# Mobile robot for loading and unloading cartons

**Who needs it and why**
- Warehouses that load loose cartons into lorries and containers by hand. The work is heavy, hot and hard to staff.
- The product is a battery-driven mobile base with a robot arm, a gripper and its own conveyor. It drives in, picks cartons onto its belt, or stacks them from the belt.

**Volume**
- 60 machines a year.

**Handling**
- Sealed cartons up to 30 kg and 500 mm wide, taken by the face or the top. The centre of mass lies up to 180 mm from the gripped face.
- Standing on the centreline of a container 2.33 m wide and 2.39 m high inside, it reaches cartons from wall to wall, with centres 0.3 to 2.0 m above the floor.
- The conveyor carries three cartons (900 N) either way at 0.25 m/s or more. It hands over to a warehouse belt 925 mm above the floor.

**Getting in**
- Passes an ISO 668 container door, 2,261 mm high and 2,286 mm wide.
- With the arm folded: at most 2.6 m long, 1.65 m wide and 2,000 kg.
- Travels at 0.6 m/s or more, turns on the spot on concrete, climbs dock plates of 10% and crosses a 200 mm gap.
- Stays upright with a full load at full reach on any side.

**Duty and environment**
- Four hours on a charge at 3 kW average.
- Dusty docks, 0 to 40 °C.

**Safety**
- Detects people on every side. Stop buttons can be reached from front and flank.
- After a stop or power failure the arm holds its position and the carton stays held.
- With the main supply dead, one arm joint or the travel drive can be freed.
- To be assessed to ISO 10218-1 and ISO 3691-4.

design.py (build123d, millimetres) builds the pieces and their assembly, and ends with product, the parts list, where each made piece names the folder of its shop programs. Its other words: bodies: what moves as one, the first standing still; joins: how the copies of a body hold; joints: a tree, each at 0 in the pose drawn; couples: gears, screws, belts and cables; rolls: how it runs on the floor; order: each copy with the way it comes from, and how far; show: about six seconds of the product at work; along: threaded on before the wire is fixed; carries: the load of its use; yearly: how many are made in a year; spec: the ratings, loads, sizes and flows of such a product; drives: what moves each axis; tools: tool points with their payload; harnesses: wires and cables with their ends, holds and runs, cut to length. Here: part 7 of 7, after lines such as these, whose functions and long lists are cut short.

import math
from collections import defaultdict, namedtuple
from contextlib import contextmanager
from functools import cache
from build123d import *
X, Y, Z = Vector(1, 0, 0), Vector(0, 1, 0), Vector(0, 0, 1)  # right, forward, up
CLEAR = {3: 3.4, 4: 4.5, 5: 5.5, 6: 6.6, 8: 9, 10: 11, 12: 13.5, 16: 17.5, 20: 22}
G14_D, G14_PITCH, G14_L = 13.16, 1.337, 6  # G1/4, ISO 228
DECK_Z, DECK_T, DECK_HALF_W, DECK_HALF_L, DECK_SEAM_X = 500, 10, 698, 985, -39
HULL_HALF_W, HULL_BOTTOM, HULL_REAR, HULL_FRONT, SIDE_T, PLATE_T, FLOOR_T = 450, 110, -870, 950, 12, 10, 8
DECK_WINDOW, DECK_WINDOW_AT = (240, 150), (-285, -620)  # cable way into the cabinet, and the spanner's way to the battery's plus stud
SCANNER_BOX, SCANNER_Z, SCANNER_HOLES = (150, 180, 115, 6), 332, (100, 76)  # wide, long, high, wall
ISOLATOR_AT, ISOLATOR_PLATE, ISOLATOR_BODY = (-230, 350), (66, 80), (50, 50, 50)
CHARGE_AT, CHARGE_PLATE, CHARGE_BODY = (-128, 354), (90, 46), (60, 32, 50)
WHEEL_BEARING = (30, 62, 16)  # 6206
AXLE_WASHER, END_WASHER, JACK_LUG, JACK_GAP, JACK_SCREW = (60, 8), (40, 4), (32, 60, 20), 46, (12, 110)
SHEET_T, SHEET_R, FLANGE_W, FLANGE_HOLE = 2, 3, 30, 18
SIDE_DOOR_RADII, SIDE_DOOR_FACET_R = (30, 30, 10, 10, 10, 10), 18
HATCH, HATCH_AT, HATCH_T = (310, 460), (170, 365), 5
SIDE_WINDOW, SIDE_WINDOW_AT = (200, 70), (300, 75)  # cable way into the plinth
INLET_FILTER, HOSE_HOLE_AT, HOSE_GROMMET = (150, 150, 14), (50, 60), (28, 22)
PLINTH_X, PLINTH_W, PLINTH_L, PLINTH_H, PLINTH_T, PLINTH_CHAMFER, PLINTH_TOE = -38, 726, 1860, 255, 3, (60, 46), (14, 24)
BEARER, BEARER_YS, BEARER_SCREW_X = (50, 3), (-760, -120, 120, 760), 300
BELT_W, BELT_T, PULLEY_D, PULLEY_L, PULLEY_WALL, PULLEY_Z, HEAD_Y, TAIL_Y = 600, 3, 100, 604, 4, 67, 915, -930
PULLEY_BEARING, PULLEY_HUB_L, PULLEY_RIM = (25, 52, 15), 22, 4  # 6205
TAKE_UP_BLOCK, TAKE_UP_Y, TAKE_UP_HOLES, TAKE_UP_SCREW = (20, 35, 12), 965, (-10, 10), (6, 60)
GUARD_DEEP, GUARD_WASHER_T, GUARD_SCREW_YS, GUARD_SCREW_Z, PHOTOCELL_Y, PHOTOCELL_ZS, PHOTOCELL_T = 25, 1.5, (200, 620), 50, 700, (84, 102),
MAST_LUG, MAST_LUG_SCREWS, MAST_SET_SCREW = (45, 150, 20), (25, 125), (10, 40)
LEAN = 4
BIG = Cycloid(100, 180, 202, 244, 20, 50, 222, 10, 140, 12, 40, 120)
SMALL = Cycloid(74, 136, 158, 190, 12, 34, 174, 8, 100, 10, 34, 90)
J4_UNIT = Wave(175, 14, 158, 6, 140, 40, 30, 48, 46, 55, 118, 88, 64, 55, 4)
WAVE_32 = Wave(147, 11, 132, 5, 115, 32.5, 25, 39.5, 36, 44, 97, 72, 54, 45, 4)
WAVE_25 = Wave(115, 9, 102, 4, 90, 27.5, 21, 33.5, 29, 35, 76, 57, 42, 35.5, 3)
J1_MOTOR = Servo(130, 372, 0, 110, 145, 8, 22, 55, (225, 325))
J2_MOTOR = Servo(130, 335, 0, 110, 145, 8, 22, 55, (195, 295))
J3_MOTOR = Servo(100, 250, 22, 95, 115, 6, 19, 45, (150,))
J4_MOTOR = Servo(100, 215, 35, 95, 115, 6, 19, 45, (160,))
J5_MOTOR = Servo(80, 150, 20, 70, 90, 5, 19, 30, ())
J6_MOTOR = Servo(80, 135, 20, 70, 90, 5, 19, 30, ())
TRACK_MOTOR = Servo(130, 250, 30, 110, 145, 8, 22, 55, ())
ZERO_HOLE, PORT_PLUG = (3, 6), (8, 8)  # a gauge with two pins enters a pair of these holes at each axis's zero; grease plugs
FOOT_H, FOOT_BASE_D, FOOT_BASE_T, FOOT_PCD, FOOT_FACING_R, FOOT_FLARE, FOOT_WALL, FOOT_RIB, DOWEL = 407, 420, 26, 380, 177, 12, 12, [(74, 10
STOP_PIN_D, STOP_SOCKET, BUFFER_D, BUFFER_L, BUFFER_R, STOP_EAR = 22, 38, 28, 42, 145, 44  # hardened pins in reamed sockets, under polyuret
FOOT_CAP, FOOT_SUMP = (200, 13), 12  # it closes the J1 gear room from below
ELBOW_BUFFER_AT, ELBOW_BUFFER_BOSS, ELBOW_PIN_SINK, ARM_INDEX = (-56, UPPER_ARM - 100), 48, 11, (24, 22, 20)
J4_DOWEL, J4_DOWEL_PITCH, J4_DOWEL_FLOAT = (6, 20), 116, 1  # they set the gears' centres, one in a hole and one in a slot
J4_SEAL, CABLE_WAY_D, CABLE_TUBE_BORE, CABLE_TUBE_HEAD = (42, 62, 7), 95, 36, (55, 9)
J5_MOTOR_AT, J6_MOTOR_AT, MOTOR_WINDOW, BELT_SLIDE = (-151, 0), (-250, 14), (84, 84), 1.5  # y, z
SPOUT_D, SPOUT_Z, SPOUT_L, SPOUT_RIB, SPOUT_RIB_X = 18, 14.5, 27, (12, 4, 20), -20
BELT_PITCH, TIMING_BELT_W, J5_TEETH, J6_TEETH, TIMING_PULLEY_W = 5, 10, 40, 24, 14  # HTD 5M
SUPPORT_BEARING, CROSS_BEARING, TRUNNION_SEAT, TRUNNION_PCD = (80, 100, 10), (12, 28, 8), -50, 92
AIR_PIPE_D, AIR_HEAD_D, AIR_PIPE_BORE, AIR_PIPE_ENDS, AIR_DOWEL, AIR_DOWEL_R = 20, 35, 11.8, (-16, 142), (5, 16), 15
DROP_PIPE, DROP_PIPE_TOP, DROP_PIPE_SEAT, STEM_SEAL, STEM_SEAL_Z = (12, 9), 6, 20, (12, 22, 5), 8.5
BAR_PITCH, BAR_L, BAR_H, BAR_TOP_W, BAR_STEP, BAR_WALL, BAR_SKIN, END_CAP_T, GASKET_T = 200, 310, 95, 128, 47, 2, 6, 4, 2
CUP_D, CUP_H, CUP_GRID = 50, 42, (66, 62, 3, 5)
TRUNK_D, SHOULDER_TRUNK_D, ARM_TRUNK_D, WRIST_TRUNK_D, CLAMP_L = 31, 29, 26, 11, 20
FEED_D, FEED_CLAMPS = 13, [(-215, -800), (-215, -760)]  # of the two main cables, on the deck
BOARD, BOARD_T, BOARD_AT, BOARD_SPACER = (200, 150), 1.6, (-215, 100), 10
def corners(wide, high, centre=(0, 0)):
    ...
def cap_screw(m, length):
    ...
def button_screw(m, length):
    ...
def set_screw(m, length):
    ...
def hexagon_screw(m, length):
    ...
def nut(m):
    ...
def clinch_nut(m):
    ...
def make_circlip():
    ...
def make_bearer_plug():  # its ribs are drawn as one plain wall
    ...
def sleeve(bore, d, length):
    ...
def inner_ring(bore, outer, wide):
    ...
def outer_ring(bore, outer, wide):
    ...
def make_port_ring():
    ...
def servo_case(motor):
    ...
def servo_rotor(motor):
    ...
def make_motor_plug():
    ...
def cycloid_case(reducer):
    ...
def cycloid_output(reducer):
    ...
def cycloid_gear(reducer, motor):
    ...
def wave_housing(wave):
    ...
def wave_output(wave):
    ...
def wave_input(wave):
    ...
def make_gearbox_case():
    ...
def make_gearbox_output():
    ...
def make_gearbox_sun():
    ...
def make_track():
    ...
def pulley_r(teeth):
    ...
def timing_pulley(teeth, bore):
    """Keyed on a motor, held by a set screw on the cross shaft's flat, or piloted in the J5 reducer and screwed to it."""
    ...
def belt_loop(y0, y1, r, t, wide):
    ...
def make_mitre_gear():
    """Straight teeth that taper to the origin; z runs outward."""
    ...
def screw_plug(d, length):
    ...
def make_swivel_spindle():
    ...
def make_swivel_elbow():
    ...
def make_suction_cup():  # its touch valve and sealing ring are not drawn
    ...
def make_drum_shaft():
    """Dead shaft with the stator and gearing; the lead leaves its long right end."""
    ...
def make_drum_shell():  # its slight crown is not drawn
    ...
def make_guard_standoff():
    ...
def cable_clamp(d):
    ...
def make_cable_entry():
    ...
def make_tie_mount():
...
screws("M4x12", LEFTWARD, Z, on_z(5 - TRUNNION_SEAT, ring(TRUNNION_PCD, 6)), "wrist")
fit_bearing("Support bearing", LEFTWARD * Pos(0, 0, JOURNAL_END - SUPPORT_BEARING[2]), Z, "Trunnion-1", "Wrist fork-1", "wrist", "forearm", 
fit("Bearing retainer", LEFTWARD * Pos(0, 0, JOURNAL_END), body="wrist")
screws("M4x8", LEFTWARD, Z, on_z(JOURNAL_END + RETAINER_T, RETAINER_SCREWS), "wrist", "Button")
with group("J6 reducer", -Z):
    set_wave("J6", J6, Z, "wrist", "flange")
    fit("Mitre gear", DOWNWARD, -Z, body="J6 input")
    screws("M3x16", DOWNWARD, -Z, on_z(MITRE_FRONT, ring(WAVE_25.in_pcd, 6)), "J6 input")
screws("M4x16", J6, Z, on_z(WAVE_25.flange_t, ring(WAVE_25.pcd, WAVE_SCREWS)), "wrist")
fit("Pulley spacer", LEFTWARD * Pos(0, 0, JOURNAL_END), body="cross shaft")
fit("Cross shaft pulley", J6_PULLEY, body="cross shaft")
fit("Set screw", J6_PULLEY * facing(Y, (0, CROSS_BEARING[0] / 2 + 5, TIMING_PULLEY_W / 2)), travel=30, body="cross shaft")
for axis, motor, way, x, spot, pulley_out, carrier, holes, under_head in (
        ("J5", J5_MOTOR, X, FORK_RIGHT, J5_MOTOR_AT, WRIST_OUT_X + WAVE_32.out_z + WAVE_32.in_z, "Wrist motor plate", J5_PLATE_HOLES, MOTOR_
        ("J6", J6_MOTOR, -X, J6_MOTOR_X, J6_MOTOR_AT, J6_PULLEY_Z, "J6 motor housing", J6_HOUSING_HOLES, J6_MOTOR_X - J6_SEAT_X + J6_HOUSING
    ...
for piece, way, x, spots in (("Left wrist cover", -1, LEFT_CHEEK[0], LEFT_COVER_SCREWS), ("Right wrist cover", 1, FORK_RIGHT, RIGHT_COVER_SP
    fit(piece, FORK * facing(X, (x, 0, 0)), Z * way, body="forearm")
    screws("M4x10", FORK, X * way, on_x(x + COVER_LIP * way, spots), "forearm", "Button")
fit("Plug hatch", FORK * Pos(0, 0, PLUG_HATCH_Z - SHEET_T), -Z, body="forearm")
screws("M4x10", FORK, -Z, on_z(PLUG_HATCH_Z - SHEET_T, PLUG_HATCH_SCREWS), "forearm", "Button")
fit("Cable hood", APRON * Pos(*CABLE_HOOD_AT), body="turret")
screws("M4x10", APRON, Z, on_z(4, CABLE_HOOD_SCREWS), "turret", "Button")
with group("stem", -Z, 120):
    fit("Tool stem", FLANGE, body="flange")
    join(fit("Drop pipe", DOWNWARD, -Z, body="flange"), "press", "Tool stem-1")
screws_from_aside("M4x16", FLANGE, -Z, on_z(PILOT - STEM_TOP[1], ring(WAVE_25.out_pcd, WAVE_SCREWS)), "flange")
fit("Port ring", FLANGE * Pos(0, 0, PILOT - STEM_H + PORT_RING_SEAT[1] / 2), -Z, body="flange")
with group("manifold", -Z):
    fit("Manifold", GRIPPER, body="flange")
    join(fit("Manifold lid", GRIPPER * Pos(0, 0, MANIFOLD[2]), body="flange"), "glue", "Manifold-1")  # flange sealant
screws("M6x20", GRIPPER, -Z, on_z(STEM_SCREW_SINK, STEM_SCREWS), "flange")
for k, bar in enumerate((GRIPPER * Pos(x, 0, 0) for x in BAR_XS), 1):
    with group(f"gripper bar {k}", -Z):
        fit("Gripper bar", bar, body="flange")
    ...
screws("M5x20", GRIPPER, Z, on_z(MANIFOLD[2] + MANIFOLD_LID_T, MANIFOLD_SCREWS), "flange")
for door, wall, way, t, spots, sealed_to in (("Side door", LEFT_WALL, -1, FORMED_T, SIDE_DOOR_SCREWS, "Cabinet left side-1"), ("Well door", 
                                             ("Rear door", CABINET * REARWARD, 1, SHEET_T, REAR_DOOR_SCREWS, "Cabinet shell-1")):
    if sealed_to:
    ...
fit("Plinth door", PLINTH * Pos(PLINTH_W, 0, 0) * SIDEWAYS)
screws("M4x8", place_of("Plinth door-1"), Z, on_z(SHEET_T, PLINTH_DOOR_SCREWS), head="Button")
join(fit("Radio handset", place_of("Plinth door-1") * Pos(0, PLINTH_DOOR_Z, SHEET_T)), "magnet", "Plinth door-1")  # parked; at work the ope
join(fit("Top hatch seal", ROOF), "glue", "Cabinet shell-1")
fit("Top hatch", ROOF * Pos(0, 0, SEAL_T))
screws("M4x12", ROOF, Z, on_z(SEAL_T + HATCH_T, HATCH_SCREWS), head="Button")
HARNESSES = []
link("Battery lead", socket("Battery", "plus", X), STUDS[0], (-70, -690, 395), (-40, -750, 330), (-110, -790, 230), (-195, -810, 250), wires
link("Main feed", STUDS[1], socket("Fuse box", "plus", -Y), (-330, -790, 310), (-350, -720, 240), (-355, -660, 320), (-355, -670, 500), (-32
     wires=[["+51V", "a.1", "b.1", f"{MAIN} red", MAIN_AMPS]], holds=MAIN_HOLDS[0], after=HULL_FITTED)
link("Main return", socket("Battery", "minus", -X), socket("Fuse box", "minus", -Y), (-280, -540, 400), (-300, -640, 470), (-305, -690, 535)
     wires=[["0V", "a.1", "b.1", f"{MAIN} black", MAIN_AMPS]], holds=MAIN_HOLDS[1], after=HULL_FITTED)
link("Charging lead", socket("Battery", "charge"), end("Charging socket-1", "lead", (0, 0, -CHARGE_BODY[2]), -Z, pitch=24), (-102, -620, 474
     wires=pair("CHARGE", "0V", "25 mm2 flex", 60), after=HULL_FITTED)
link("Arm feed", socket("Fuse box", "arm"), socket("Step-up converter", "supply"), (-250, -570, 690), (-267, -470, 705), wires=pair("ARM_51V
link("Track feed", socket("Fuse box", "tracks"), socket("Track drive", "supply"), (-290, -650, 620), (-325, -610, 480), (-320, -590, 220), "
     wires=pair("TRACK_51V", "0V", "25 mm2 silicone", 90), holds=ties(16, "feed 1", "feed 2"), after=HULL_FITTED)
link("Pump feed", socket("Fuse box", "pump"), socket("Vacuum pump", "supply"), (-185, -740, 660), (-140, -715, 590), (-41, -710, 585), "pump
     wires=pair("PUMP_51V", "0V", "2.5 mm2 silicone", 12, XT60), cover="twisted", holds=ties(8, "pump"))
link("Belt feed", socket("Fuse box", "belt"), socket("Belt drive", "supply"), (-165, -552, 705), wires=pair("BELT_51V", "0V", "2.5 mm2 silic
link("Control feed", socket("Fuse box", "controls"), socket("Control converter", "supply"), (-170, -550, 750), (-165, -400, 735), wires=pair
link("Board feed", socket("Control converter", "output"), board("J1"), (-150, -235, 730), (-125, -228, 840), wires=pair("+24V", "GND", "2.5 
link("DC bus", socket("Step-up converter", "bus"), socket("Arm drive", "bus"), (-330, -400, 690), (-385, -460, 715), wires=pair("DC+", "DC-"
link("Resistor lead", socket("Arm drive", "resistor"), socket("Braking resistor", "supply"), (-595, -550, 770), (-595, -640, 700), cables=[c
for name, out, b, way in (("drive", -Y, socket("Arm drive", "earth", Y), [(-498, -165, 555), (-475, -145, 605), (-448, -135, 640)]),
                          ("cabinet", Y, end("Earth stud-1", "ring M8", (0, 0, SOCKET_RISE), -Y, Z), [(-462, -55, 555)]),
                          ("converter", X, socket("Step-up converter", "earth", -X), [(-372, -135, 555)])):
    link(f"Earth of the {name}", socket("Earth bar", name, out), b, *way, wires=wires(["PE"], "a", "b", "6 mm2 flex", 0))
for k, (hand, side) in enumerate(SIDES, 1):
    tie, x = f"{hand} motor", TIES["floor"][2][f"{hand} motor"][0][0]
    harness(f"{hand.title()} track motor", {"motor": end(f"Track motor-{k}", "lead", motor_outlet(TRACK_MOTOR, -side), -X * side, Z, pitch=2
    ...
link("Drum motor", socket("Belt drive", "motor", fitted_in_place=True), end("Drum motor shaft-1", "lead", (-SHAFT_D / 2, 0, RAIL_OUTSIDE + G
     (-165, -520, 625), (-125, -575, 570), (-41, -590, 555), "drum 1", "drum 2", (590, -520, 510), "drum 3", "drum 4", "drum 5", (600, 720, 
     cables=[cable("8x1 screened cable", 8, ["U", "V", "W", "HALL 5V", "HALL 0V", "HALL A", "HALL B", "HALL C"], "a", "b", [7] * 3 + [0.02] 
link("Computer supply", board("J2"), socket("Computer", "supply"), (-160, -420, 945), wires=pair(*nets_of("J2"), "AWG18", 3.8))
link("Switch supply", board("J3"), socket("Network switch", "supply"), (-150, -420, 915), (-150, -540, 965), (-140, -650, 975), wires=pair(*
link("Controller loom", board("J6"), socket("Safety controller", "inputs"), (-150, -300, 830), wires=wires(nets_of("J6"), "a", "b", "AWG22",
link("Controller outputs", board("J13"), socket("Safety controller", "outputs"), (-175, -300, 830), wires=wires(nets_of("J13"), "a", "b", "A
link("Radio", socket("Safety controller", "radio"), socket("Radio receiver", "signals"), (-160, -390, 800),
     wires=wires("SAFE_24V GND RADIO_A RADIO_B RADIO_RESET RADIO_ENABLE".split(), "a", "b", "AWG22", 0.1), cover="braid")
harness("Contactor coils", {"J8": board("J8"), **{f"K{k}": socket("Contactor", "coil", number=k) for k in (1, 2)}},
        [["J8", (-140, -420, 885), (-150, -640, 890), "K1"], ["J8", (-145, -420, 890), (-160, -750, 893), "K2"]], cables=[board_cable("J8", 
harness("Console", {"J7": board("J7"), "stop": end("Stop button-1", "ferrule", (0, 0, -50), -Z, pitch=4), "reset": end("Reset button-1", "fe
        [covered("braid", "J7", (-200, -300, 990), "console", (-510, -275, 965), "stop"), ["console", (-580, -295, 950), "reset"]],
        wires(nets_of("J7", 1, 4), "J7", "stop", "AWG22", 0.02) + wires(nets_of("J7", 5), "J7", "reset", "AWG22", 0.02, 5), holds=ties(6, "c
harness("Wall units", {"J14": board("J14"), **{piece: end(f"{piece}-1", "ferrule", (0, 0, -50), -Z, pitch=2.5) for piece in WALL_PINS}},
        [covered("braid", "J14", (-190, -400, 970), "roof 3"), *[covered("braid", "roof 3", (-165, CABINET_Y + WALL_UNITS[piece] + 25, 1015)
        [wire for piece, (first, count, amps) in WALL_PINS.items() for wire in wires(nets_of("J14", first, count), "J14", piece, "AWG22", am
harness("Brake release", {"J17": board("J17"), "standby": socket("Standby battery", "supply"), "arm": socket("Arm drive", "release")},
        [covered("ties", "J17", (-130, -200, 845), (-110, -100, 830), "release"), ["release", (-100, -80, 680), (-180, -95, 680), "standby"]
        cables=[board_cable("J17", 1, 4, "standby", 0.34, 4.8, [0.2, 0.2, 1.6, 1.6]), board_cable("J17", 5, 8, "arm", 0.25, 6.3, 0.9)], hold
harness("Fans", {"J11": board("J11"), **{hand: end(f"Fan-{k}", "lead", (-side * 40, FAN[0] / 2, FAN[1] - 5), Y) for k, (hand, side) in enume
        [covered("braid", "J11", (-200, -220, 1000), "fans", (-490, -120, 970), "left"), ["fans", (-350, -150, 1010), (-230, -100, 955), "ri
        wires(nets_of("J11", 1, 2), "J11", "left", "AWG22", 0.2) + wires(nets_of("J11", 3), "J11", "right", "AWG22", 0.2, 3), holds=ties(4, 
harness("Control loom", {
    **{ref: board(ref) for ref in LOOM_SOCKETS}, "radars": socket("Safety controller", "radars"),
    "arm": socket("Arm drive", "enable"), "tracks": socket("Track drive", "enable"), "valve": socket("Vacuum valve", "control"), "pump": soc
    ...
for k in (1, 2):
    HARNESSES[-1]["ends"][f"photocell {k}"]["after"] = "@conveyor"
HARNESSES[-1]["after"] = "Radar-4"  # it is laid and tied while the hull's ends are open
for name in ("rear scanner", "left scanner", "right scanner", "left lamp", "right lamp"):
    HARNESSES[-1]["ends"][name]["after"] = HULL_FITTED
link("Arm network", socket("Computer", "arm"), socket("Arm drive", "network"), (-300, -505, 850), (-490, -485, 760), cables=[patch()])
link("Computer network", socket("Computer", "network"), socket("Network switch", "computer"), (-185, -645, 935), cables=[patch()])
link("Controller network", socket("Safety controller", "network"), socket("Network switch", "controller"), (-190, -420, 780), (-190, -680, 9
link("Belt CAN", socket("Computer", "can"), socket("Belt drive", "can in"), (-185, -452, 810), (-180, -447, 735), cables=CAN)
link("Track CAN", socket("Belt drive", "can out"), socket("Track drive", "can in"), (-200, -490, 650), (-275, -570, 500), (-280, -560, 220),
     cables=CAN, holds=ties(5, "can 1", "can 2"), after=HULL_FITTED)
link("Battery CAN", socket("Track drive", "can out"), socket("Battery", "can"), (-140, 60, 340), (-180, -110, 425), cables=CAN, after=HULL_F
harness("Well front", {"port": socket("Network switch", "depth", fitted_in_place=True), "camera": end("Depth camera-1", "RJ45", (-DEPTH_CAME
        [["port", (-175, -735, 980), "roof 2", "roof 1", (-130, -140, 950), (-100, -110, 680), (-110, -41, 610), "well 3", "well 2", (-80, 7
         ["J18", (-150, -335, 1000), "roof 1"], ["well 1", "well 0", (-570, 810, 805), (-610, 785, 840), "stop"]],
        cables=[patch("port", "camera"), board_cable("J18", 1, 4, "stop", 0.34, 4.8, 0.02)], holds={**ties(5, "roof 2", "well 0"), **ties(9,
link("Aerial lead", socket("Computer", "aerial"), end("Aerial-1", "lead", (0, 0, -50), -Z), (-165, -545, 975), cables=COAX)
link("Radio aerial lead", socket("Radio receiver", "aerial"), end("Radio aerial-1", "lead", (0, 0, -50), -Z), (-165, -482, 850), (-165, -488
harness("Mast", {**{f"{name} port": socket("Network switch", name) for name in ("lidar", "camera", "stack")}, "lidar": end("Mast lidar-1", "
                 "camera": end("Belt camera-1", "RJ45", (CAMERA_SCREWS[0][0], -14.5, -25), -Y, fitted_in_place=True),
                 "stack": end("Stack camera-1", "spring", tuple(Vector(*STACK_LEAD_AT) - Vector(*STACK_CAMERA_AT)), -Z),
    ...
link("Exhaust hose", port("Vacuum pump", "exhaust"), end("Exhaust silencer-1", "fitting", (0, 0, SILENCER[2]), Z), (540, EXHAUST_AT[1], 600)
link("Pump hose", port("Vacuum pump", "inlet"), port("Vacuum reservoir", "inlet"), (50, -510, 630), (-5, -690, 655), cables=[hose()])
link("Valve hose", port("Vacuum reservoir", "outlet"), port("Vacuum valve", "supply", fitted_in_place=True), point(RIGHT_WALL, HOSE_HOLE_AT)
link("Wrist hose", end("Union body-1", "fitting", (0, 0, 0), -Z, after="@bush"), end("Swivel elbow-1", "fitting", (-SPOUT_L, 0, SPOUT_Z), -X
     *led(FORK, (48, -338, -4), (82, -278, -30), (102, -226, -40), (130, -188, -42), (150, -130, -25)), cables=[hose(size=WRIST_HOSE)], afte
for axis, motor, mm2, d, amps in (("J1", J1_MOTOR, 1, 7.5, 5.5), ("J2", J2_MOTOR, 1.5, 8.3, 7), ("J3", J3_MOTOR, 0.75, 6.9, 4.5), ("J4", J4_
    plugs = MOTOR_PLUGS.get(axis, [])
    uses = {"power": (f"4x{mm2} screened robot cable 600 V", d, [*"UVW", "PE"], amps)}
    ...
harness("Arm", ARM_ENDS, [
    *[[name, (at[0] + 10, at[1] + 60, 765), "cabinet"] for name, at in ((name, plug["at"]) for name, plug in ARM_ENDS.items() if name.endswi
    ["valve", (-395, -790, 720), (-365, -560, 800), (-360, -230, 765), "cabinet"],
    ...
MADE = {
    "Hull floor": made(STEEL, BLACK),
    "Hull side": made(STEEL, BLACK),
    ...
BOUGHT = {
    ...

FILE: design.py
    **{piece: {"bought": f"{'ISO4762' if piece.startswith('Cap') else 'ISO7380'} {piece.split()[-1]}", "finish": "black zinc steel"} for piece in PLACES if " screw M" in piece},
    **{f"Cap screw {size}": {"bought": f"ISO4762 {size} 12.9", "finish": "blackened steel"} for size in ("M8x25", "M8x40", "M10x40", "M10x45", "M10x50", "M12x45", "M12x50")},  # they pass torque by friction
}


# ======== Joints and drives ========
def hinge(name, on, moves, copy, way=Z, limits=None):
    """A hinge on that copy's own axis."""
    at = place_of(copy)
    return {"name": name, "type": "hinge", "on": on, "moves": moves, "at": point(at), "axis": heading(at, way), **({"range": limits} if limits else {})}


def spindle(name, on, copy, way=Z):
    return hinge(name, on, name, copy, way)


def couple(follows, drive, follower, driver, **how):
    return {"follows": follows, "drive": drive, "between": [follower, driver], **how}


JOINTS = [
    hinge("J1", "chassis", "turret", "J1 reducer case-1", Z, [-170, 170]),
    hinge("J2", "turret", "upper arm", "J2 reducer case-1", -Z, [LEAN - 80, LEAN + 130]),  # forward is positive
    hinge("J3", "upper arm", "elbow", "J3 reducer case-1", Z, [-80, 150]),  # up is positive
    hinge("J4", "elbow", "forearm", "J4 reducer case-1", Z, [-180, 180]),
    hinge("J5", "forearm", "wrist", "J5 reducer case-1", -Z, [90 + LEAN - 120, 90 + LEAN + 120]),  # up is positive
    hinge("J6", "wrist", "flange", "J6 reducer case-1", Z, [-360, 360]),
    *[spindle(f"{axis} rotor", on, f"{axis} rotor-1") for axis, on in (("J1", "turret"), ("J2", "turret"), ("J3", "elbow"), ("J4", "elbow"), ("J5", "forearm"), ("J6", "forearm"))],
    *[spindle(f"{axis} input", on, f"{axis} reducer input-1", way) for axis, on, way in (("J4", "elbow", Z), ("J5", "forearm", -Z), ("J6", "wrist", Z))],
    spindle("cross shaft", "wrist", "Cross bearing inner ring-1"),
    hinge("belt", "chassis", "drum", "Drum motor shaft-1"),
    spindle("tail pulley", "chassis", "Tail shaft-1"),
]
COUPLES = [
    *[couple(f"{axis} rotor", axis, f"{axis} input gear-1", f"{axis} reducer output-1", ratio=ratio, unit=True) for axis, ratio in (("J1", 140), ("J2", -160), ("J3", -140))],
    *[couple(f"{axis} input", axis, f"{axis} reducer input-1", f"{axis} reducer output-1", ratio=ratio, unit=True) for axis, ratio in (("J4", -100), ("J5", -100), ("J6", -80))],
    couple("J4 rotor", "J4 input", "J4 pinion-1", "J4 gear-1", ratio=-1),
    couple("J5 rotor", "J5 input", "J5 motor pulley-1", "J5 reducer pulley-1", belt="J5 belt-1"),
    couple("cross shaft", "J6 input", "Mitre gear-1", "Mitre gear-2", ratio=-1),
    couple("J6 rotor", "cross shaft", "J6 motor pulley-1", "Cross shaft pulley-1", belt="J6 belt-1"),
    couple("tail pulley", "belt", "Pulley tube-1", "Drum motor shell-1", belt="Conveyor belt-1"),
]
ARM_RATINGS = {"J1": (1500, 4000, 120), "J2": (2000, 4000, 110), "J3": (880, 1960, 120), "J4": (210, 560, 180), "J5": (178, 433, 180), "J6": (63, 137, 250)}
DRIVES = [{"joint": axis, "by": [f"{axis} motor-1", f"{axis} rotor-1"], "rated": rated, "peak": peak, "speed": speed, "brake": True, **({"with": "J5"} if axis == "J6" else {})}
          for axis, (rated, peak, speed) in ARM_RATINGS.items()]
DRIVES.append({"joint": "belt", "by": ["Drum motor shaft-1", "Drum motor shell-1"], "rated": 30, "peak": 60, "speed": 340})
for k, (hand, side) in enumerate(SIDES, 1):
    JOINTS += [hinge(f"{hand} track", "chassis", f"{hand} sprocket", f"Gearbox case-{k}", -Z * side), spindle(f"{hand} track rotor", "chassis", f"Track rotor-{k}", -Z * side)]
    COUPLES.append(couple(f"{hand} track rotor", f"{hand} track", f"Gearbox sun-{k}", f"Gearbox output-{k}", ratio=100, unit=True))
    DRIVES.append({"joint": f"{hand} track", "by": [f"Track motor-{k}", f"Track rotor-{k}"], "rated": 850, "peak": 1600, "speed": 240, "brake": True})
    for body, wheel in WHEELS.items():
        if body.startswith(hand):
            JOINTS.append(spindle(body, "chassis", wheel, -Z * side))
            COUPLES.append(couple(body, f"{hand} track", wheel, f"Sprocket plate-{2 * k}", belt=f"Track-{k}"))

SHOW = [
    {"move": {"roll": 300, "J2": 38, "J3": 14, "J5": 114}, "seconds": 1.5},
    {"move": {"J1": 14, "J2": 50, "J3": 26, "J4": 35, "J5": 118, "J6": -33}, "seconds": 1},
    {"move": {"J1": -40, "J2": 10, "J3": -20, "J4": 0, "J5": 30, "J6": -40}, "seconds": 1.2},
    {"move": {"J1": -90, "J2": 4, "J3": -58, "J5": 62, "J6": -90}, "seconds": 1.2},
    {"move": {"J1": 0, "J2": 0, "J3": 0, "J5": 0, "J6": 0, "belt": 500}, "seconds": 1.6},
]

if __name__ == "__main__":
    def placed(piece, shape):
        return [Part(shape.wrapped.Moved(at.wrapped)) for at in PLACES[piece]]

    assembly = Compound(children=[
        *placed("Hull floor", make_hull_floor()),  # Hull floor

        *placed("Hull side", make_hull_side()),  # Hull side
        *placed("Rear plate", make_rear_plate()),  # Rear plate
        *placed("Front plate", make_front_plate()),  # Front plate
        *placed("Bulkhead", make_bulkhead()),  # Bulkhead
        *placed("Cross beam", make_cross_beam()),  # Cross beam
        *placed("End beam", make_end_beam()),  # End beam
        *placed("Arm seat", make_arm_seat()),  # Arm seat
        *placed("Jack lug", make_jack_lug()),  # Jack lug
        *placed("Left deck", make_left_deck()),  # Left deck
        *placed("Right deck", make_right_deck()),  # Right deck
        *placed("Skirt", make_skirt()),  # Skirt
        *placed("Skirt bracket", make_skirt_bracket()),  # Skirt bracket
        *placed("Scanner bracket", make_scanner_bracket()),  # Scanner bracket
        *placed("Stub axle", make_stub_axle()),  # Stub axle
        *placed("Axle washer", make_axle_washer()),  # Axle washer
        *placed("End washer", make_end_washer()),  # End washer
        *placed("Idler", make_idler()),  # Idler
        *placed("Road roller", make_road_roller()),  # Road roller
        *placed("Sprocket hub", make_sprocket_hub()),  # Sprocket hub
        *placed("Sprocket plate", make_sprocket_plate()),  # Sprocket plate
        *placed("Cabinet shell", make_cabinet_shell()),  # Cabinet shell
        *placed("Cabinet left side", make_cabinet_left_side()),  # Cabinet left side
        *placed("Cabinet right side", make_cabinet_right_side()),  # Cabinet right side
        *placed("Side door", make_side_door()),  # Side door
        *placed("Side door trim", make_side_door_trim()),  # Side door trim
        *placed("Rear door", make_rear_door()),  # Rear door
        *placed("Rear door trim", make_rear_door_trim()),  # Rear door trim
        *placed("Well door", make_well_door()),  # Well door
        *placed("Well door trim", make_well_door_trim()),  # Well door trim
        *placed("Top hatch", make_top_hatch()),  # Top hatch
        *placed("Console", make_console()),  # Console
        *placed("Backplate", make_backplate()),  # Backplate
        *placed("Interface board", make_interface_board()),  # Interface board
        *placed("Well left side", make_well_left_side()),  # Well left side
        *placed("Well right side", make_well_right_side()),  # Well right side
        *placed("Well lid", make_well_lid()),  # Well lid
        *placed("Well front", make_well_front()),  # Well front
        *placed("Nose cheek", make_nose_cheek()),  # Nose cheek
        *placed("Plinth shell", make_plinth_shell()),  # Plinth shell
        *placed("Plinth side", make_plinth_side()),  # Plinth side
        *placed("Plinth outer side", make_plinth_outer_side()),  # Plinth outer side
        *placed("Plinth door", make_plinth_door()),  # Plinth door
        *placed("Plinth angle", make_plinth_angle()),  # Plinth angle
        *placed("Bearer", make_bearer()),  # Bearer
        *placed("Rail", make_rail()),  # Rail
        *placed("Mirrored rail", make_mirrored_rail()),  # Mirrored rail
        *placed("Slider bed", make_slider_bed()),  # Slider bed
        *placed("Take-up block", make_take_up_block()),  # Take-up block
        *placed("Pulley tube", make_pulley_tube()),  # Pulley tube
        *placed("Pulley hub", make_pulley_hub()),  # Pulley hub
        *placed("Tail shaft", make_tail_shaft()),  # Tail shaft
        *placed("Belt guard", make_belt_guard()),  # Belt guard
        *placed("Mast foot", make_mast_foot()),  # Mast foot
        *placed("Mast socket", make_mast_socket()),  # Mast socket
        *placed("Mast lug", make_mast_lug()),  # Mast lug
        *placed("Mast", make_mast()),  # Mast
        *placed("Mast cap", make_mast_cap()),  # Mast cap
        *placed("Hood", make_hood()),  # Hood
        *placed("Foot", make_foot()),  # Foot
        *placed("Turret", make_turret()),  # Turret
        *placed("J1 motor ring", make_j1_motor_ring()),  # J1 motor ring
        *placed("Apron", make_apron()),  # Apron
        *placed("Cable hood", make_cable_hood()),  # Cable hood
        *placed("Upper arm", make_upper_arm()),  # Upper arm
        *placed("Shoulder cover", make_shoulder_cover()),  # Shoulder cover
        *placed("Elbow cover", make_elbow_cover()),  # Elbow cover
        *placed("Elbow", make_elbow()),  # Elbow
        *placed("J4 motor plate", make_j4_motor_plate()),  # J4 motor plate
        *placed("J4 pinion", make_j4_pinion()),  # J4 pinion
        *placed("J4 gear", make_j4_gear()),  # J4 gear
        *placed("J4 collar", make_j4_collar()),  # J4 collar
        *placed("Spare socket plate", make_spare_socket_plate()),  # Spare socket plate
        *placed("Forearm", make_forearm()),  # Forearm
        *placed("Cable tube", make_cable_tube()),  # Cable tube
        *placed("Wrist fork", make_wrist_fork()),  # Wrist fork
        *placed("Wrist motor plate", make_wrist_motor_plate()),  # Wrist motor plate
        *placed("Left wrist cover", make_left_wrist_cover()),  # Left wrist cover
        *placed("Right wrist cover", make_right_wrist_cover()),  # Right wrist cover
        *placed("Wrist body", make_wrist_body()),  # Wrist body
        *placed("Trunnion", make_trunnion()),  # Trunnion
        *placed("Bearing retainer", make_bearing_retainer()),  # Bearing retainer
        *placed("Cross shaft", make_cross_shaft()),  # Cross shaft
        *placed("Air pipe", make_air_pipe()),  # Air pipe
        *placed("Drop pipe", make_drop_pipe()),  # Drop pipe
        *placed("Tool stem", make_tool_stem()),  # Tool stem
        *placed("Manifold", make_manifold()),  # Manifold
        *placed("Manifold lid", make_manifold_lid()),  # Manifold lid
        *placed("Gripper bar", make_gripper_bar()),  # Gripper bar
        *placed("Bar end cap", make_bar_end_cap()),  # Bar end cap
        *placed("Bar gasket", make_bar_gasket()),  # Bar gasket
        *placed("Plate cleat", make_plate_cleat()),  # Plate cleat
        *placed("Battery hook", make_battery_hook()),  # Battery hook
        *placed("Deck hatch", make_deck_hatch()),  # Deck hatch
        *placed("Plinth rib", make_plinth_rib()),  # Plinth rib
        *placed("Mast pad", make_mast_pad()),  # Mast pad
        *placed("Idler slide", make_idler_slide()),  # Idler slide
        *placed("Idler axle", make_idler_axle()),  # Idler axle
        *placed("Guide disc", make_guide_disc()),  # Guide disc
        *placed("Scanner outrigger", make_scanner_outrigger()),  # Scanner outrigger
        *placed("Nip block", make_nip_block()),  # Nip block
        *placed("Stop pin", make_stop_pin()),  # Stop pin
        *placed("Shoulder pressure ring", make_shoulder_pressure_ring()),  # Shoulder pressure ring
        *placed("Elbow pressure ring", make_elbow_pressure_ring()),  # Elbow pressure ring
        *placed("Bus bar", make_bus_bar()),  # Bus bar
        *placed("Link bar", make_link_bar()),  # Link bar
        *placed("Camera shelf", make_camera_shelf()),  # Camera shelf
        *placed("Apron rib", make_apron_rib()),  # Apron rib
        *placed("Stop post", make_stop_post()),  # Stop post
        *placed("Stop dog", make_stop_dog()),  # Stop dog
        *placed("Wheel spacer", make_wheel_spacer()),  # Wheel spacer
        *placed("Scanner seat", make_scanner_seat()),  # Scanner seat
        *placed("Scanner skid", make_scanner_skid()),  # Scanner skid
        *placed("Radar seat", make_radar_seat()),  # Radar seat
        *placed("Plug hatch", make_plug_hatch()),  # Plug hatch
        *placed("J6 motor housing", make_j6_motor_housing()),  # J6 motor housing
        *placed("Drum bracket", make_drum_bracket()),  # Drum bracket
        *placed("Well corner", make_well_corner()),  # Well corner
        *placed("Track", make_track()),  # Track
        *placed("Gearbox case", make_gearbox_case()),  # Gearbox case
        *placed("Gearbox output", make_gearbox_output()),  # Gearbox output
        *placed("Gearbox sun", make_gearbox_sun()),  # Gearbox sun
        *placed("Track motor", servo_case(TRACK_MOTOR)),  # Track motor
        *placed("Track rotor", servo_rotor(TRACK_MOTOR)),  # Track rotor
        *placed("J1 motor", servo_case(J1_MOTOR)),  # J1 motor
        *placed("J1 rotor", servo_rotor(J1_MOTOR)),  # J1 rotor
        *placed("J2 motor", servo_case(J2_MOTOR)),  # J2 motor
        *placed("J2 rotor", servo_rotor(J2_MOTOR)),  # J2 rotor
        *placed("J3 motor", servo_case(J3_MOTOR)),  # J3 motor
        *placed("J3 rotor", servo_rotor(J3_MOTOR)),  # J3 rotor
        *placed("J4 motor", servo_case(J4_MOTOR)),  # J4 motor
        *placed("J4 rotor", servo_rotor(J4_MOTOR)),  # J4 rotor
        *placed("J5 motor", servo_case(J5_MOTOR)),  # J5 motor
        *placed("J5 rotor", servo_rotor(J5_MOTOR)),  # J5 rotor
        *placed("J6 motor", servo_case(J6_MOTOR)),  # J6 motor
        *placed("J6 rotor", servo_rotor(J6_MOTOR)),  # J6 rotor
        *placed("J1 reducer case", cycloid_case(BIG)),  # J1 reducer case
        *placed("J1 reducer output", cycloid_output(BIG)),  # J1 reducer output
        *placed("J1 input gear", cycloid_gear(BIG, J1_MOTOR)),  # J1 input gear
        *placed("J2 reducer case", cycloid_case(BIG)),  # J2 reducer case
        *placed("J2 reducer output", cycloid_output(BIG)),  # J2 reducer output
        *placed("J2 input gear", cycloid_gear(BIG, J2_MOTOR)),  # J2 input gear
        *placed("J3 reducer case", cycloid_case(SMALL)),  # J3 reducer case
        *placed("J3 reducer output", cycloid_output(SMALL)),  # J3 reducer output
        *placed("J3 input gear", cycloid_gear(SMALL, J3_MOTOR)),  # J3 input gear
        *placed("J4 reducer case", wave_housing(J4_UNIT)),  # J4 reducer case
        *placed("J4 reducer output", wave_output(J4_UNIT)),  # J4 reducer output
        *placed("J4 reducer input", wave_input(J4_UNIT)),  # J4 reducer input
        *placed("J5 reducer case", wave_housing(WAVE_32)),  # J5 reducer case
        *placed("J5 reducer output", wave_output(WAVE_32)),  # J5 reducer output
        *placed("J5 reducer input", wave_input(WAVE_32)),  # J5 reducer input
        *placed("J6 reducer case", wave_housing(WAVE_25)),  # J6 reducer case
        *placed("J6 reducer output", wave_output(WAVE_25)),  # J6 reducer output
        *placed("J6 reducer input", wave_input(WAVE_25)),  # J6 reducer input
        *placed("J5 reducer pulley", timing_pulley(J5_TEETH, WAVE_32.bore - 6)),  # J5 reducer pulley
        *placed("J5 motor pulley", timing_pulley(J5_TEETH, J5_MOTOR.shaft_d)),  # J5 motor pulley
        *placed("J6 motor pulley", timing_pulley(J6_TEETH, J6_MOTOR.shaft_d)),  # J6 motor pulley
        *placed("Cross shaft pulley", timing_pulley(J6_TEETH, CROSS_BEARING[0])),  # Cross shaft pulley
        *placed("J5 belt", belt_loop(J5_MOTOR_AT[0], 0, pulley_r(J5_TEETH), 1.7, TIMING_BELT_W)),  # J5 belt
        *placed("J6 belt", belt_loop(-math.hypot(*J6_MOTOR_AT), 0, pulley_r(J6_TEETH), 1.7, TIMING_BELT_W)),  # J6 belt
        *placed("Mitre gear", make_mitre_gear()),  # Mitre gear
        *placed("Wheel bearing inner ring", inner_ring(*WHEEL_BEARING)),  # Wheel bearing inner ring
        *placed("Wheel bearing outer ring", outer_ring(*WHEEL_BEARING)),  # Wheel bearing outer ring
        *placed("Pulley bearing inner ring", inner_ring(*PULLEY_BEARING)),  # Pulley bearing inner ring
        *placed("Pulley bearing outer ring", outer_ring(*PULLEY_BEARING)),  # Pulley bearing outer ring
        *placed("Cross bearing inner ring", inner_ring(*CROSS_BEARING)),  # Cross bearing inner ring
        *placed("Cross bearing outer ring", outer_ring(*CROSS_BEARING)),  # Cross bearing outer ring
        *placed("Support bearing inner ring", inner_ring(*SUPPORT_BEARING)),  # Support bearing inner ring
        *placed("Support bearing outer ring", outer_ring(*SUPPORT_BEARING)),  # Support bearing outer ring
        *placed("J4 seal", sleeve(*J4_SEAL)),  # J4 seal
        *placed("Stem seal", sleeve(*STEM_SEAL)),  # Stem seal
        *placed("Port ring", make_port_ring()),  # Port ring
        *placed("Side door seal", door_seal(SIDE_DOOR_EDGE, SIDE_DOOR_SCREWS, SIDE_DOOR_RADII)),  # Side door seal
        *placed("Rear door seal", door_seal(REAR_DOOR_EDGE, REAR_DOOR_SCREWS, [4] * len(REAR_DOOR_EDGE))),  # Rear door seal
        *placed("Top hatch seal", door_seal(corners(*HATCH, HATCH_AT), HATCH_SCREWS, [14] * 4, 4)),  # Top hatch seal
        *placed("Dowel", sleeve(0, *DOWEL)),  # Dowel
        *placed("Set screw", set_screw(4, 6)),  # Set screw
        *placed("Mast set screw", set_screw(*MAST_SET_SCREW)),  # Mast set screw
        *placed("Clinch nut M4", clinch_nut(4)),  # Clinch nut M4
        *placed("Clinch nut M5", clinch_nut(5)),  # Clinch nut M5
        *placed("Clinch nut M6", clinch_nut(6)),  # Clinch nut M6
        *placed("Circlip", make_circlip()),  # Circlip
        *placed("Pulley spacer", sleeve(12.1, 16, J6_PULLEY_Z - JOURNAL_END)),  # Pulley spacer
        *placed("Earth stud", make_earth_stud()),  # Earth stud
        *placed("Earth bar", apparatus("Earth bar")),  # Earth bar
        *placed("Take-up screw", cap_screw(*TAKE_UP_SCREW)),  # Take-up screw
        *placed("Jack screw", hexagon_screw(*JACK_SCREW)),  # Jack screw
        *placed("Nut M12", nut(12)),  # Nut M12
        *placed("Nut M5", nut(5)),  # Nut M5
        *placed("Bearer sleeve", sleeve(CLEAR[6], 12, BEARER[0] - 2 * BEARER[1] - 0.3)),  # Bearer sleeve
        *placed("Bearer plug", make_bearer_plug()),  # Bearer plug
        *placed("Buffer", sleeve(STOP_PIN_D - 0.4, BUFFER_D, BUFFER_L - 1)),  # Buffer
        *placed("Grease plug", screw_plug(8, 8)),  # Grease plug
        *placed("Pipe plug", screw_plug(G14_D, G14_L)),  # Pipe plug
        *placed("Swivel spindle", make_swivel_spindle()),  # Swivel spindle
        *placed("Swivel elbow", make_swivel_elbow()),  # Swivel elbow
        *placed("Suction cup", make_suction_cup()),  # Suction cup
        *placed("Drum motor shaft", make_drum_shaft()),  # Drum motor shaft
        *placed("Drum motor shell", make_drum_shell()),  # Drum motor shell
        *placed("Conveyor belt", belt_loop(TAIL_Y, HEAD_Y, PULLEY_D / 2, BELT_T, BELT_W)),  # Conveyor belt
        *placed("Shaft washer", sleeve(8.4, 30, 1.5)),  # Shaft washer
        *placed("Guard washer", sleeve(5.3, 12, GUARD_WASHER_T)),  # Guard washer
        *placed("Guard standoff", make_guard_standoff()),  # Guard standoff
        *placed("Backplate standoff", sleeve(5, 14, BOARD_SPACER)),  # Backplate standoff
        *placed("Board spacer", sleeve(3.2, 6, BOARD_SPACER)),  # Board spacer
        *placed("Motor plug", make_motor_plug()),  # Motor plug
        *placed("Trunk clamp", cable_clamp(SHOULDER_TRUNK_D)),  # Trunk clamp
        *placed("Arm clamp", cable_clamp(ARM_TRUNK_D)),  # Arm clamp
        *placed("Cable entry", make_cable_entry()),  # Cable entry
        *placed("Hull grommet", grommet(PLATE_T)),  # Hull grommet
        *placed("Plinth grommet", grommet(PLINTH_T)),  # Plinth grommet
        *placed("Deck edge trim", edge_trim(DECK_WINDOW, DECK_T)),  # Deck edge trim
        *placed("Wall edge trim", edge_trim(SIDE_WINDOW, SHEET_T)),  # Wall edge trim
        *placed("Lamp", make_lamp()),  # Lamp
        *placed("Safety scanner", make_safety_scanner()),  # Safety scanner
        *placed("Scanner window", make_scanner_window()),  # Scanner window
        *placed("Mast lidar", make_mast_lidar()),  # Mast lidar
        *placed("Belt camera", make_belt_camera()),  # Belt camera
        *placed("Depth camera", make_depth_camera()),  # Depth camera
        *placed("Photocell", make_photocell()),  # Photocell
        *placed("Isolator", panel_unit(ISOLATOR_PLATE, ISOLATOR_BODY, True)),  # Isolator
        *placed("Charging socket", panel_unit(CHARGE_PLATE, CHARGE_BODY, False)),  # Charging socket
        *placed("Stop button", push_button(42, 26)),  # Stop button
        *placed("Reset button", push_button(24, 10)),  # Reset button
        *placed("Button nut", sleeve(22, 30, 6)),  # Button nut
        *placed("Fan", make_fan()),  # Fan
        *placed("Battery", apparatus("Battery")),  # Battery
        *placed("Track drive", apparatus("Track drive")),  # Track drive
        *placed("Arm drive", apparatus("Arm drive")),  # Arm drive
        *placed("Step-up converter", apparatus("Step-up converter")),  # Step-up converter
        *placed("Braking resistor", apparatus("Braking resistor")),  # Braking resistor
        *placed("Vacuum pump", apparatus("Vacuum pump")),  # Vacuum pump
        *placed("Exhaust silencer", make_silencer()),  # Exhaust silencer
        *placed("Vacuum valve", apparatus("Vacuum valve")),  # Vacuum valve
        *placed("Fuse box", apparatus("Fuse box")),  # Fuse box
        *placed("Contactor", apparatus("Contactor")),  # Contactor
        *placed("Belt drive", apparatus("Belt drive")),  # Belt drive
        *placed("Control converter", apparatus("Control converter")),  # Control converter
        *placed("Safety controller", apparatus("Safety controller")),  # Safety controller
        *placed("Computer", apparatus("Computer")),  # Computer
        *placed("Network switch", apparatus("Network switch")),  # Network switch
        *placed("Blanking cap", make_blanking_cap()),  # Blanking cap
        *placed("Cabinet grommet", grommet(SHEET_T)),  # Cabinet grommet
        *placed("Tie mount", make_tie_mount()),  # Tie mount
        *placed("Forearm bush", make_forearm_bush()),  # Forearm bush
        *placed("Union body", make_union_body()),  # Union body
        *placed("Union spindle", make_union_spindle()),  # Union spindle
        *placed("Vacuum reservoir", apparatus("Vacuum reservoir")),  # Vacuum reservoir
        *placed("Hose grommet", grommet(SHEET_T, *HOSE_GROMMET)),  # Hose grommet
        *placed("Inlet filter", make_inlet_filter()),  # Inlet filter
        *placed("Enabling socket", push_button(26, 14)),  # Enabling socket
        *placed("Beacon", make_beacon()),  # Beacon
        *placed("Aerial", push_button(46, 20)),  # Aerial
        *placed("Stack camera", make_stack_camera()),  # Stack camera
        *placed("Foot cap", sleeve(0, FOOT_CAP[0] + 0.4, FOOT_CAP[1])),  # Foot cap
        *placed("Port plug", set_screw(*PORT_PLUG)),  # Port plug
        *placed("J4 dowel", sleeve(0, *J4_DOWEL)),  # J4 dowel
        *placed("Air pipe dowel", sleeve(0, *AIR_DOWEL)),  # Air pipe dowel
        *placed("Nut M8", nut(8)),  # Nut M8
        *placed("Nut M16", nut(16)),  # Nut M16
        *placed("Tie saddle", make_tie_saddle()),  # Tie saddle
        *placed("Tow eye", make_eye_bolt_bolt()),  # Tow eye
        *placed("Cross spacer", sleeve(12.1, 16, CROSS_BEARING_ZS[1] - CROSS_BEARING_ZS[0] - CROSS_BEARING[2])),  # Cross spacer
        *placed("Short buffer", sleeve(STOP_PIN_D - 0.4, BUFFER_D, BUFFER_L - ELBOW_PIN_SINK - 1)),  # Short buffer
        *placed("J3 buffer", make_j3_buffer()),  # J3 buffer
        *placed("Wrist clamp", cable_clamp(WRIST_TRUNK_D)),  # Wrist clamp
        *placed("Feed clamp", cable_clamp(FEED_D)),  # Feed clamp
        *placed("Side grommet", grommet(SIDE_T)),  # Side grommet
        *placed("Bracket grommet", grommet(PLATE_T + SCANNER_BOX[3])),  # Bracket grommet

        *placed("Radar", make_radar()),  # Radar
        *placed("Contact carrier", make_contact_carrier()),  # Contact carrier
        *placed("Release button", push_button(24, 10)),  # Release button
        *placed("Release selector", push_button(26, 14)),  # Release selector
        *placed("Release sign", make_release_sign()),  # Release sign
        *placed("Standby battery", apparatus("Standby battery")),  # Standby battery
        *placed("Radio receiver", apparatus("Radio receiver")),  # Radio receiver
        *placed("Radio handset", make_radio_handset()),  # Radio handset
        *placed("Radio aerial", push_button(46, 20)),  # Radio aerial
        *placed("Button screw M4x8", button_screw(4, 8)),  # Button screw M4x8
        *placed("Button screw M4x10", button_screw(4, 10)),  # Button screw M4x10
        *placed("Button screw M4x12", button_screw(4, 12)),  # Button screw M4x12
        *placed("Button screw M4x16", button_screw(4, 16)),  # Button screw M4x16
        *placed("Button screw M5x10", button_screw(5, 10)),  # Button screw M5x10
        *placed("Button screw M5x12", button_screw(5, 12)),  # Button screw M5x12
        *placed("Button screw M6x12", button_screw(6, 12)),  # Button screw M6x12
        *placed("Button screw M6x16", button_screw(6, 16)),  # Button screw M6x16
        *placed("Button screw M6x60", button_screw(6, 60)),  # Button screw M6x60
        *placed("Button screw M8x12", button_screw(8, 12)),  # Button screw M8x12
        *placed("Button screw M10x25", button_screw(10, 25)),  # Button screw M10x25
        *placed("Cap screw M3x16", cap_screw(3, 16)),  # Cap screw M3x16
        *placed("Cap screw M4x8", cap_screw(4, 8)),  # Cap screw M4x8
        *placed("Cap screw M4x12", cap_screw(4, 12)),  # Cap screw M4x12
        *placed("Cap screw M4x16", cap_screw(4, 16)),  # Cap screw M4x16
        *placed("Cap screw M4x20", cap_screw(4, 20)),  # Cap screw M4x20
        *placed("Cap screw M4x30", cap_screw(4, 30)),  # Cap screw M4x30
        *placed("Cap screw M4x40", cap_screw(4, 40)),  # Cap screw M4x40
        *placed("Cap screw M5x12", cap_screw(5, 12)),  # Cap screw M5x12
        *placed("Cap screw M5x16", cap_screw(5, 16)),  # Cap screw M5x16
        *placed("Cap screw M5x20", cap_screw(5, 20)),  # Cap screw M5x20
        *placed("Cap screw M5x25", cap_screw(5, 25)),  # Cap screw M5x25
        *placed("Cap screw M5x30", cap_screw(5, 30)),  # Cap screw M5x30
        *placed("Cap screw M5x45", cap_screw(5, 45)),  # Cap screw M5x45
        *placed("Cap screw M5x50", cap_screw(5, 50)),  # Cap screw M5x50
        *placed("Cap screw M6x12", cap_screw(6, 12)),  # Cap screw M6x12
        *placed("Cap screw M6x16", cap_screw(6, 16)),  # Cap screw M6x16
        *placed("Cap screw M6x20", cap_screw(6, 20)),  # Cap screw M6x20
        *placed("Cap screw M6x25", cap_screw(6, 25)),  # Cap screw M6x25
        *placed("Cap screw M8x16", cap_screw(8, 16)),  # Cap screw M8x16
        *placed("Cap screw M8x25", cap_screw(8, 25)),  # Cap screw M8x25
        *placed("Cap screw M8x30", cap_screw(8, 30)),  # Cap screw M8x30
        *placed("Cap screw M8x40", cap_screw(8, 40)),  # Cap screw M8x40
        *placed("Cap screw M10x16", cap_screw(10, 16)),  # Cap screw M10x16
        *placed("Cap screw M10x20", cap_screw(10, 20)),  # Cap screw M10x20
        *placed("Cap screw M10x40", cap_screw(10, 40)),  # Cap screw M10x40
        *placed("Cap screw M10x45", cap_screw(10, 45)),  # Cap screw M10x45
        *placed("Cap screw M10x50", cap_screw(10, 50)),  # Cap screw M10x50
        *placed("Cap screw M12x45", cap_screw(12, 45)),  # Cap screw M12x45
        *placed("Cap screw M12x50", cap_screw(12, 50)),  # Cap screw M12x50
        *placed("Cap screw M16x50", cap_screw(16, 50)),  # Cap screw M16x50
        *placed("Cap screw M20x40", cap_screw(20, 40)),  # Cap screw M20x40
    ])

product = {
    "name": "Truck loading robot",
    "yearly": 60,
    "pieces": {**{piece: {"folder": piece.lower().replace(" ", "_").replace("-", "_"), **entry} for piece, entry in MADE.items()}, **BOUGHT},
    "bodies": dict(BODIES),
    "joins": JOINS,
    "joints": JOINTS,
    "couples": COUPLES,
    "drives": DRIVES,
    "rolls": {"along": [0, 1, 0], "wheels": [["left track", "Sprocket plate-2"], ["right track", "Sprocket plate-4"]]},  # it stands on the tracks, which these drive
    "tools": [{"on": "Gripper bar-2", "at": point(GRIPPER, (0, 0, -BAR_H - CUP_H)), "payload_kg": 30}],  # the carton's centre may lie up to 180 beyond the cups
    "harnesses": HARNESSES,
    "order": STEPS[0],
    "show": SHOW,
    "carries": [{"on": ["Slider bed-1", "Slider bed-2"], "newtons": 900}],  # three cartons
    "spec": {"grams": 1530000, "volts": 51.2, "watts": 3000, "run_hours": 4,
             "flows": [{"of": "air", "bar": 0.7, "in": point(GRIPPER, (0, 0, -BAR_H - 4)), "out": point(SWIVEL, (4 - SPOUT_L, 0, SPOUT_Z)), "bore": 5}]},  # 0.7 bar of vacuum, not of pressure
}
